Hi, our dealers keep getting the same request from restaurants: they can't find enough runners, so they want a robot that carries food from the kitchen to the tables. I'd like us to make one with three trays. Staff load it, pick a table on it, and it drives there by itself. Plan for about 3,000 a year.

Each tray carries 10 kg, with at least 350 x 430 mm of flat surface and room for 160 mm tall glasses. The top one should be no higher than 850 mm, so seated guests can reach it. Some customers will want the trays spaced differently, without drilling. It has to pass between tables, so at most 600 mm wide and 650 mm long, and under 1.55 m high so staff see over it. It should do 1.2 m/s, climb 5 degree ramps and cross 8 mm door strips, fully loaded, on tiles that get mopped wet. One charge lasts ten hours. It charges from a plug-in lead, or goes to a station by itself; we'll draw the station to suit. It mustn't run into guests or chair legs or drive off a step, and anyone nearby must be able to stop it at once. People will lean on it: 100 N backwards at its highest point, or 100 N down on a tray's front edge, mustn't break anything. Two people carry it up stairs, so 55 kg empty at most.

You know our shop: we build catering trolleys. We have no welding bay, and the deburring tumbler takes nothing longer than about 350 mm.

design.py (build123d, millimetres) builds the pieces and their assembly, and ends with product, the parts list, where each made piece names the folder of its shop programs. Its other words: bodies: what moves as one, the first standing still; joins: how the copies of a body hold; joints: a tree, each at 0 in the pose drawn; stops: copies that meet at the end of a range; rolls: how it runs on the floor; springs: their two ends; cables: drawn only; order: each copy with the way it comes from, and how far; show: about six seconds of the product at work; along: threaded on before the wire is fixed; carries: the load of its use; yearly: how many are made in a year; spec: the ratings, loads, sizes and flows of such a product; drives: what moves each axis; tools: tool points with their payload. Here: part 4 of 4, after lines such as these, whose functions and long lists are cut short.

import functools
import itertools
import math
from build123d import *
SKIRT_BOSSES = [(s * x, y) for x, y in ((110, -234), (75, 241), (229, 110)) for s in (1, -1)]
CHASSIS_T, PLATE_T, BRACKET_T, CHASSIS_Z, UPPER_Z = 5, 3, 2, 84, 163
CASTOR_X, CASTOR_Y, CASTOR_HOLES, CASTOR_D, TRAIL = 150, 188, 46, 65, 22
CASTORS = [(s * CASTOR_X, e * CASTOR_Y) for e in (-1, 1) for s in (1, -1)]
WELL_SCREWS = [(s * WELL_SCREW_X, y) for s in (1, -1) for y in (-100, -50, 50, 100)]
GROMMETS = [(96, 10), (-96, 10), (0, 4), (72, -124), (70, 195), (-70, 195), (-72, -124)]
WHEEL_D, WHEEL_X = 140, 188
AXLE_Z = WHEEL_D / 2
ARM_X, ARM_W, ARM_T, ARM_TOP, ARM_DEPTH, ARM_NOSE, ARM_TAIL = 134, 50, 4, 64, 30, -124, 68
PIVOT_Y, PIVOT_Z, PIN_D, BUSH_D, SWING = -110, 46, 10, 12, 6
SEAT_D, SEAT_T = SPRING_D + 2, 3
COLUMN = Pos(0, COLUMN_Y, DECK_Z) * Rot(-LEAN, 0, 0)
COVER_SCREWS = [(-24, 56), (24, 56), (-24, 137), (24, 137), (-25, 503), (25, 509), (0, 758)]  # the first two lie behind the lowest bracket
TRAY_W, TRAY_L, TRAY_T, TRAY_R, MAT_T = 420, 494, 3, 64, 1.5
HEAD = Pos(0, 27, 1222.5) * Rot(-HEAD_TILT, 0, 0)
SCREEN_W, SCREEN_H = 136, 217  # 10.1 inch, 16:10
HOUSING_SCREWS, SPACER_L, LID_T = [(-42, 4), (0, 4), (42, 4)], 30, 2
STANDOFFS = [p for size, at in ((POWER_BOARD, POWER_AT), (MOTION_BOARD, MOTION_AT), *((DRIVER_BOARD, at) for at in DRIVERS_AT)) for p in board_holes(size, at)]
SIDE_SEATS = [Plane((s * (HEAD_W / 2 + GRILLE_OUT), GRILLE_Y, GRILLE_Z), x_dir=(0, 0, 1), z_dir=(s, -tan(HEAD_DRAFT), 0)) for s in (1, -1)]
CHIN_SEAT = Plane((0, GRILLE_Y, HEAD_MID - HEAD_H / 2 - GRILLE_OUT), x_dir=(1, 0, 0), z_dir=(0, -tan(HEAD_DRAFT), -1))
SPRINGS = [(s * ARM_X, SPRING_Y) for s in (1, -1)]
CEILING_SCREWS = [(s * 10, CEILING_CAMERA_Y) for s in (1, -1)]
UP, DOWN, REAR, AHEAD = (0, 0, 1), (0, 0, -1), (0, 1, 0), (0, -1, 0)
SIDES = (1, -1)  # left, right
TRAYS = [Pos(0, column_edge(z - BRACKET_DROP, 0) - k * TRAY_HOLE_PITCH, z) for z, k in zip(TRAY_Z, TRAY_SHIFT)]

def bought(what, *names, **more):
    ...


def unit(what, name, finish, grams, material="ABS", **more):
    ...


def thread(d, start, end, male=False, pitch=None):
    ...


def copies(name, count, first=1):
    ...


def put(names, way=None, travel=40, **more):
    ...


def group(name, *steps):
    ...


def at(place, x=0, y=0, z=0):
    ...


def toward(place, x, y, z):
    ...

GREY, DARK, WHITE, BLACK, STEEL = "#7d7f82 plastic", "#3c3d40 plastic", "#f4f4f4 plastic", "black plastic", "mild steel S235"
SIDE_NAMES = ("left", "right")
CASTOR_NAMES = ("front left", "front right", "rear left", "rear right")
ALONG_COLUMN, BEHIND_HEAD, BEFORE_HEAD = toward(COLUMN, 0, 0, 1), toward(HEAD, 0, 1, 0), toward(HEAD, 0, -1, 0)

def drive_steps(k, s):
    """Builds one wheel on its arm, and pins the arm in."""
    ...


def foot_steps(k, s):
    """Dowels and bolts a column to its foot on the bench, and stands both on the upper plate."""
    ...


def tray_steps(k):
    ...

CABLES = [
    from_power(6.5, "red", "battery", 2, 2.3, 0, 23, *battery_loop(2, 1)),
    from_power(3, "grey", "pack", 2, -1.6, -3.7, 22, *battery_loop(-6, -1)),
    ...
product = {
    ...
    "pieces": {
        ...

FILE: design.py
        **unit("ceiling camera, infrared, USB 5 V 1 W", "Ceiling camera", BLACK, 22, threads=[thread(3, (x, 0, 0), (x, 0, 7)) for x, _ in CEILING_SCREWS]),
        **unit("10.1 inch display with bonded touch glass, 5 V 3 W", "Display", "#101114 plastic", 330, "glass"),
        **unit("eight-core computer module with radios and heat sink, 5 V 6 W", "Computer", "aluminium", 55, "aluminium"),
        **unit("microphone in a rubber boot, one of a USB pair, 5 V 0.1 W", "Microphone", "black rubber", 1), **unit("speaker 4 ohm 3 W with gasket and two ears", "Speaker", BLACK, 32),
        **unit("self-adhesive antenna, 2.4 and 5 GHz", "Antenna", BLACK, 1), **unit("fan 60 x 15, 12 V 1.2 W", "Fan", BLACK, 40),
        **unit("wire finger guard, 60 mm", "Fan guard", "zinc steel", 8, "steel"),
        **unit("emergency stop button, 16 mm, twist to release, two closed contacts, 24 V 3 A", "Stop button", "#c8202c plastic", 25, threads=[thread(16, (0, 0, 0), (0, 0, -12), True, 1)]),
        **unit("panel nut M16 x 1", "Stop button nut", "zinc steel", 3, "steel", threads=[thread(16, (0, 0, 0), (0, 0, 3), pitch=1)]),
        **unit("latching push button, 12 mm, 24 V 1 A", "Power button", "stainless steel", 9, "steel", threads=[thread(12, (0, 0, 0), (0, 0, -10), True, 0.75)]),
        **unit("panel nut M12 x 0.75", "Power button nut", "zinc steel", 1.5, "steel", threads=[thread(12, (0, 0, 0), (0, 0, 2.5), pitch=0.75)]),
        **unit("flange socket, 16 mm, two poles, 30 V 7 A", "Charge socket", "nickel", 22, "zinc"),
        **unit("slit rubber grommet 20 x 3", "Grommet", "black rubber", 2, "rubber"), **unit("slit rubber grommet 20 x 5", "Dock grommet", "black rubber", 2, "rubber"),
        **unit("slit rubber grommet 12 x 5", "Floor grommet", "black rubber", 1, "rubber"), **unit("ring lug M4 for 1.5 mm2, bent", "Contact lug", "nickel", 1, "copper"),
        **unit("self-adhesive closed-cell EPDM foam strip, 3 x 2, 1.9 m", "Deck seal", "black foam", 2, "foam"),
        **unit("slit rubber grommet 18 x 10", "Foot grommet", "black rubber", 2, "rubber"), **unit("slit rubber grommet 24 x 7", "Neck grommet", "black rubber", 2, "rubber"),
        **unit("flanged rubber cable sleeve for an 8 mm hole", "Axle bush", "black rubber", 0.3, "rubber"),
        **unit("hexagon spacer M4 x 30, male and female", "Housing spacer", "brass", 10, "brass", threads=[thread(4, (0, 0, 0), (0, 0, -6), True), thread(4, (0, 0, SPACER_L), (0, 0, SPACER_L - 10))]),
        **unit("rubber cable sleeve for a 7 mm hole", "Lead bush", "black rubber", 0.1, "rubber"), **unit("washer ISO 7093 M6", "Hanger washer", "zinc steel", 2.8, "steel"),
        # Machine screws without a lock nut carry a locking patch, and the clamp screws are tightened to 3 N m; the standards' names don't say so
        **bought("CLINCH M5", "Neck nut"), **bought("ISO7040 M5", "Foot lock nut"),
        **bought("CLINCH M6", "Foot nut"), **bought("STANDOFF M3x10", "Standoff"), **bought("STUD M4x16", "Contact stud"), **bought("ISO4032 M4", "Contact nut"), **bought("DIN6799 8", "Pin clip"),
        **bought("ISO7089 M4", "Contact washer"), **bought("DIN137 M4", "Lug washer"), **bought("ISO2338 5x10", "Clamp dowel"), **bought("ISO2338 6x10", "Foot dowel"),
        **bought("ISO4762 M6x16", "Lower post screw", "Clamp screw", "Column bolt"), **bought("ISO4762 M6x20", "Upper post screw"), **bought("ISO4762 M6x55", "Hanger bolt"),
        **bought("ISO4762 M5x10", "Pivot screw", "Neck screw"), **bought("ISO4762 M5x16", "Foot screw"), **bought("ISO4762 M5x8", "Beam bolt"),
        **bought("ISO7380 M5x8", "Castor screw", "Well screw", "Strap screw"), **bought("ISO7380 M4x8", "Dock screw", "Skirt screw", "Housing screw"),

        **bought("ISO7380 M4x6", "Lidar bracket screw"), **bought("ISO10642 M3x6", "Blanking screw", finish="blackened steel"),
        **bought("ISO7380 M4x10", "Bracket screw", finish="blackened steel"), **bought("ISO7380 M3x20", "Fan screw"), **bought("ISO10642 M4x10", "Tray screw"),
        **bought("ISO7380 M3x6", "Socket screw", "Board screw", "Shell screw", "Camera bracket screw", "Floor sensor screw"), **bought("ISO7380 M3x6", "Panel screw", finish="blackened steel"),
        **bought("ISO7380 M3x8", "Lidar screw", "Ceiling camera screw", "Seat screw"), **bought("ISO7380 M3x10", "Hub screw"),
        **bought("TAPPING 3.5x13", "Cover screw", finish="blackened steel"), **bought("TAPPING 3.9x13", "Back screw"),
        **bought("TAPPING 2.9x9.5", "Speaker screw", "Head board screw"), **bought("TAPPING 2.9x13", "Light screw", "Liner screw", "Camera screw"), **bought("TAPPING 3.9x19", "Yoke screw", "Head screw"),
    },
    "bodies": {
        "frame": ["Chassis plate-1"],
        **{f"{side} arm": [f"{name}-{k}" for name in ("Swing arm", "Axle clamp", "Axle", "Axle bush", "Stator key", "Stator", "Encoder head", "Spring seat", "Seat screw")]
           + copies("Pivot bush", 2, 2 * k - 1) + copies("Lead bush", 2, 2 * k - 1) + copies("Clamp screw", 4, 4 * k - 3) + copies("Clamp dowel", 2, 2 * k - 1)
           + copies("Bearing inner ring", 2, 2 * k - 1) for k, side in enumerate(SIDE_NAMES, 1)},
        **{f"{side} wheel": [f"{name}-{k}" for name in ("Hub", "Hub cover", "Tyre", "Magnet ring", "Encoder ring")]
           + copies("Hub screw", 6, 6 * k - 5) + copies("Bearing outer ring", 2, 2 * k - 1) for k, side in enumerate(SIDE_NAMES, 1)},
        **{f"{name} fork": [f"Castor fork-{k}"] for k, name in enumerate(CASTOR_NAMES, 1)},
        **{f"{name} castor": [f"Castor wheel-{k}"] for k, name in enumerate(CASTOR_NAMES, 1)},
    },
    "joins": [
        *[[name, "Chassis plate-1", "press"] for name in copies("Floor grommet", 2)],
        *[[name, "Upper plate-1", "press"] for name in copies("Standoff", len(STANDOFFS)) + copies("Grommet", len(GROMMETS))],
        *[[f"{a}-{k}", f"{b}-{k}", how] for k in (1, 2) for a, b, how in (
            ("Contact stud", "Dock contact", "press"), ("Axle bush", "Axle", "press"), ("Foot grommet", "Column foot", "press"),
            ("Stator", "Axle", "press"), ("Encoder head", "Stator", "glue"), ("Magnet ring", "Hub", "glue"), ("Tyre", "Hub", "glue"),
            ("Encoder ring", "Hub cover", "glue"), ("Rubber stop", "Hanger sleeve", "press"))],
        *[[f"Rubber stop-{k + 2}", f"Hanger sleeve-{k}", "press"] for k in (1, 2)],
        *[[name, f"Swing arm-{k}", "press"] for k in (1, 2) for name in copies("Pivot bush", 2, 2 * k - 1) + copies("Clamp dowel", 2, 2 * k - 1)],
        *[[name, f"Axle-{k}", "press"] for k in (1, 2) for name in copies("Lead bush", 2, 2 * k - 1)],
        *[[f"Bearing outer ring-{2 * k - j}", f"{name}-{k}", "press"] for k in (1, 2) for j, name in ((1, "Hub cover"), (0, "Hub"))],
        *[[name, f"Column foot-{k}", "press"] for k in (1, 2) for name in copies("Foot nut", 4, 4 * k - 3) + copies("Foot dowel", 2, 2 * k - 1)],
        *[[name, "Yoke beam-1", "press"] for name in copies("Neck nut", 4)], ["Neck grommet-1", "Head bracket-1", "press"], ["Dock grommet-1", "Chassis plate-1", "press"],
        ["Battery pad-1", "Battery well-1", "glue"], ["Battery pad-2", "Battery well-1", "glue"], ["Battery pad-3", "Battery strap-1", "glue"],
        ["Socket flap-1", "Charge socket-1", "press"], ["Camera window-1", "Camera bezel-1", "glue"], ["Deck-1", "Front shell-1", "snap"], ["Deck-1", "Rear band-1", "snap"],
        *[[name, "Deck-1", "glue"] for name in copies("Column collar", 2) + ["Deck seal-1"]], ["Left cover-1", "Column foot-1", "snap"], ["Right cover-1", "Column foot-2", "snap"],
        *[[name, "Head body-1", "glue"] for name in ["Display-1", "Head bezel-1", "Chin grille-1", "Front camera-1"] + copies("Microphone", 2) + copies("Side grille", 2) + copies("Antenna", 2)],  # foam tape
        ["Computer-1", "Head board-1", "solder"],
        ["Housing lid-1", "Rear housing-1", "glue"],  # tape that peels off for service
        *[[f"Mat-{k}", f"Tray-{k}", "rests"] for k in (1, 2, 3)],
    ],
    "joints": [
        *[{"name": f"{side} suspension", "type": "hinge", "on": "frame", "moves": f"{side} arm", "at": [s * ARM_X, PIVOT_Y, PIVOT_Z], "axis": [1, 0, 0], "range": [-SWING, SWING]} for side, s in zip(SIDE_NAMES, SIDES)],
        *[{"name": f"{side} drive", "type": "hinge", "on": f"{side} arm", "moves": f"{side} wheel", "at": [s * WHEEL_X, 0, AXLE_Z], "axis": [1, 0, 0]} for side, s in zip(SIDE_NAMES, SIDES)],
        *[{"name": f"{name} swivel", "type": "hinge", "on": "frame", "moves": f"{name} fork", "at": [x, y, 74], "axis": [0, 0, 1]} for name, (x, y) in zip(CASTOR_NAMES, CASTORS)],
        *[{"name": f"{name} roll", "type": "hinge", "on": f"{name} fork", "moves": f"{name} castor", "at": [x, y + TRAIL, CASTOR_D / 2], "axis": [1, 0, 0]} for name, (x, y) in zip(CASTOR_NAMES, CASTORS)],
    ],
    "stops": [{"joint": f"{side} suspension", "at": end, "between": [f"Swing arm-{k}", f"Rubber stop-{k + j}"]} for k, side in enumerate(SIDE_NAMES, 1) for end, j in ((SWING, 0), (-SWING, 2))],
    "springs": [{"copy": f"Spring-{k}", "from": [f"{side} arm", [x, y, ARM_TOP + SEAT_T]], "to": ["frame", [x, y, UPPER_Z - SEAT_T]]} for k, (side, (x, y)) in enumerate(zip(SIDE_NAMES, SPRINGS), 1)],
    "drives": [{"joint": f"{side} drive", "by": [f"Stator-{k}", f"Magnet ring-{k}"], "rated": 6, "peak": 15, "speed": 1080, "brake": False} for k, side in enumerate(SIDE_NAMES, 1)],
    "rolls": {"along": [0, -1, 0], "wheels": [[f"{side} drive", f"Tyre-{k}"] for k, side in enumerate(SIDE_NAMES, 1)] + [[f"{name} roll", f"Castor wheel-{k}"] for k, name in enumerate(CASTOR_NAMES, 1)]},
    "tools": [{"on": f"Tray-{k}", "at": at(place, z=TRAY_T + MAT_T), "payload_kg": 10} for k, place in enumerate(TRAYS, 1)],
    "carries": [{"on": [f"Tray-{k}"], "newtons": 100} for k in (1, 2, 3)],
    "cables": CABLES,
    "order": [
        put("Chassis plate-1"), put("Dock grommet-1", UP, 15), put(copies("Floor grommet", 2), UP, 15),
        *[put([f"Castor plate-{k}", f"Castor fork-{k}", f"Castor wheel-{k}"], DOWN, 30) for k in (1, 2, 3, 4)], put(copies("Castor screw", 16), DOWN, 15),
        put("Battery well-1", DOWN, 30), put(copies("Well screw", len(WELL_SCREWS)), DOWN, 15),
        put(copies("Post", 4), UP, 20), put(copies("Lower post screw", 4), DOWN, 25),
        *[group(f"contact {k}", put(f"Dock contact-{k}"), put(f"Contact stud-{k}", DOWN, 15)) for k in (1, 2)],
        group("dock", put("Dock block-1"), put("@contact 1", DOWN, 15), put("@contact 2", DOWN, 15), put(copies("Contact washer", 2), UP, 55), put(copies("Contact nut", 2), UP, 55),
              put(copies("Contact lug", 2), UP, 55), put(copies("Lug washer", 2), UP, 55), put(copies("Contact nut", 2, 3), UP, 55)),
        put("@dock", DOWN, 30), put(copies("Dock screw", 2), DOWN, 15),
        put(copies("Pivot bracket", 2), DOWN, 30), put(copies("Pivot screw", 8), DOWN, 55), *drive_steps(1, 1), *drive_steps(2, -1),
        put(copies("Battery pad", 2), UP, 70), put("Battery-1", UP, 70),
        group("strap", put("Battery strap-1"), put("Battery pad-3", DOWN, 40)), put("@strap", UP, 45), put(copies("Strap screw", 2), UP, 15),
        group("lidar", put("Lidar bracket-1"), put("Lidar-1", UP, 20), put(copies("Lidar screw", 4), DOWN, 25)), put("@lidar", DOWN, 85), put(copies("Lidar bracket screw", 4), DOWN, 15),
        put(copies("Floor sensor", 4), DOWN, 20), put(copies("Floor sensor screw", 8), DOWN, 20),
        put("Charge socket-1", REAR, 30), put(copies("Socket screw", 2), REAR, 20),
        put("Skirt-1", UP, 150), put(copies("Skirt screw", len(SKIRT_BOSSES)), UP, 75), put("Socket flap-1", REAR, 75),
        group("switches", put("Switch panel-1"), put("Stop button-1", REAR, 60), put("Stop button nut-1", AHEAD, 35), put("Power button-1", REAR, 50), put("Power button nut-1", AHEAD, 25)),
        put("@switches", REAR, 65), put(copies("Panel screw", 2), REAR, 35),
        put("Slot liner-1", path=[[0, 0, 24.5], [0, 30, 70]]), put("Light diffuser-1", UP, 30), put("Light board-1", UP, 30), put(copies("Light screw", 2), UP, 25),
        put(copies("Spring", 2), UP, 100),
        group("upper plate", put("Upper plate-1"), put(copies("Standoff", len(STANDOFFS)), DOWN, 15), put(copies("Grommet", len(GROMMETS)), UP, 10), put(copies("Spring seat", 2, 3), DOWN, 20), put(copies("Seat screw", 2, 3), DOWN, 25),
              *foot_steps(1, 1), *foot_steps(2, -1), put(copies("Foot screw", 4), UP, 25), put(copies("Foot lock nut", 4), DOWN, 15)),
        put("@upper plate", UP, 80), put(copies("Upper post screw", 4), UP, 30), put(copies("Liner screw", 2), UP, 20),
        put(["Power board-1", "Motion board-1", *copies("Driver board", 2)], UP, 30), put(copies("Board screw", len(STANDOFFS)), UP, 15), put("Fan-1", UP, 30), put("Fan guard-1", UP, 30), put(copies("Fan screw", 4), UP, 30),
        put("Front shell-1", path=[[0, 0, 100], [0, -40, 0]]), put("Rear band-1", path=[[0, 0, 100], [0, 80, 0]]), put(copies("Shell screw", 8), UP, 90),
        group("camera", put("Camera bezel-1"), put("Camera window-1", AHEAD, 20), put("Camera bracket-1", REAR, 20), put("Depth camera-1", REAR, 20), put(copies("Camera screw", 2), REAR, 20)),
        put("@camera", UP, 90), put(copies("Camera bracket screw", 2), UP, 85),
        group("deck", put("Deck-1"), put("Deck seal-1", DOWN, 30)), put("@deck", ALONG_COLUMN, 900), *[put(f"Column collar-{k}", (-s, 0, 0), 50) for k, s in enumerate(SIDES, 1)],
        group("beam", put("Yoke beam-1"), put(copies("Neck nut", 4), toward(COLUMN, 0, 0, -1), 25)),
        put("Yoke shell-1", ALONG_COLUMN, 30), put("@beam", ALONG_COLUMN, 160), put(copies("Beam bolt", 2), (1, 0, 0), 40), put(copies("Beam bolt", 2, 3), (-1, 0, 0), 40),
        group("cap", put("Yoke cap-1"), put(copies("Stop button", 2, 2), ALONG_COLUMN, 60), put(copies("Stop button nut", 2, 2), toward(COLUMN, 0, 0, -1), 35)),
        put("@cap", ALONG_COLUMN, 100), put(copies("Yoke screw", 4), toward(COLUMN, 0, 0, -1), 45),
        group("neck", put("Head bracket-1"), put("Ceiling camera-1", UP, 20), put(copies("Ceiling camera screw", 2), DOWN, 15)),
        put("@neck", toward(COLUMN, 0, -1, 0), 100), put(copies("Neck screw", 4), ALONG_COLUMN, 60), put("Neck grommet-1", ALONG_COLUMN, 20),
        group("computer", put("Head board-1"), put("Computer-1", BEHIND_HEAD, 15)),
        group("head", put("Head body-1"), put("Display-1", BEFORE_HEAD, 15), put("Head bezel-1", BEFORE_HEAD, 15),
              *[put(f"Side grille-{k}", toward(HEAD * seat.location, 0, 0, 1), 10) for k, seat in enumerate(SIDE_SEATS, 1)], put("Chin grille-1", toward(HEAD * CHIN_SEAT.location, 0, 0, 1), 10),
              put(copies("Speaker", 2) + copies("Antenna", 2) + copies("Microphone", 2) + ["Front camera-1"], BEHIND_HEAD, 65), put(copies("Speaker screw", 4), BEHIND_HEAD, 45),
              put("@computer", BEHIND_HEAD, 50), put(copies("Head board screw", 4), BEHIND_HEAD, 55),
              put("Head back-1", BEHIND_HEAD, 20), put(copies("Back screw", 2), BEHIND_HEAD, 20)),
        put("@head", BEFORE_HEAD, 40), put(copies("Head screw", 4), BEHIND_HEAD, 30), put(copies("Housing spacer", 3), BEHIND_HEAD, 15),
        put("Rear housing-1", toward(COLUMN, 0, 1, 0), 120), put(copies("Housing screw", 3), BEHIND_HEAD, 70), put("Housing lid-1", toward(HEAD, 0, 0, 1), 60),
        *[step for k, (name, s) in enumerate(zip(("Left", "Right"), SIDES), 1) for step in (put(f"{name} cover-1", (s, 0, 0), 60), put(copies("Cover screw", len(COVER_SCREWS), len(COVER_SCREWS) * (k - 1) + 1), (-s, 0, 0), 40))],
        *tray_steps(1), *tray_steps(2), *tray_steps(3),
    ],
    "show": [
        {"move": {"roll": 700}, "seconds": 2.2}, {"light": True, "seconds": 0.8},
        {"move": {f"{side} suspension": SWING for side in SIDE_NAMES}, "seconds": 0.4}, {"move": {f"{side} suspension": 0 for side in SIDE_NAMES}, "seconds": 0.4},
        {"move": {f"{name} swivel": 180 for name in CASTOR_NAMES}, "seconds": 0.7}, {"move": {"roll": 0}, "seconds": 2},
    ],
    "spec": {"size": [525, 558, 1375], "grams": 46000, "volts": 25.9, "watts": 55, "run_hours": 10,
             "loads": [{"on": "Head body-1", "newtons": 100, "way": list(REAR), "at": at(HEAD, z=SCREEN_H / 2 + 30)},  # strength, with the base held; free and empty, the robot tips at 50 to 65 N here
                       {"on": "Tray-3", "newtons": 100, "way": list(DOWN), "at": at(TRAYS[2], y=20 - TRAY_L / 2, z=TRAY_T)}]},
}
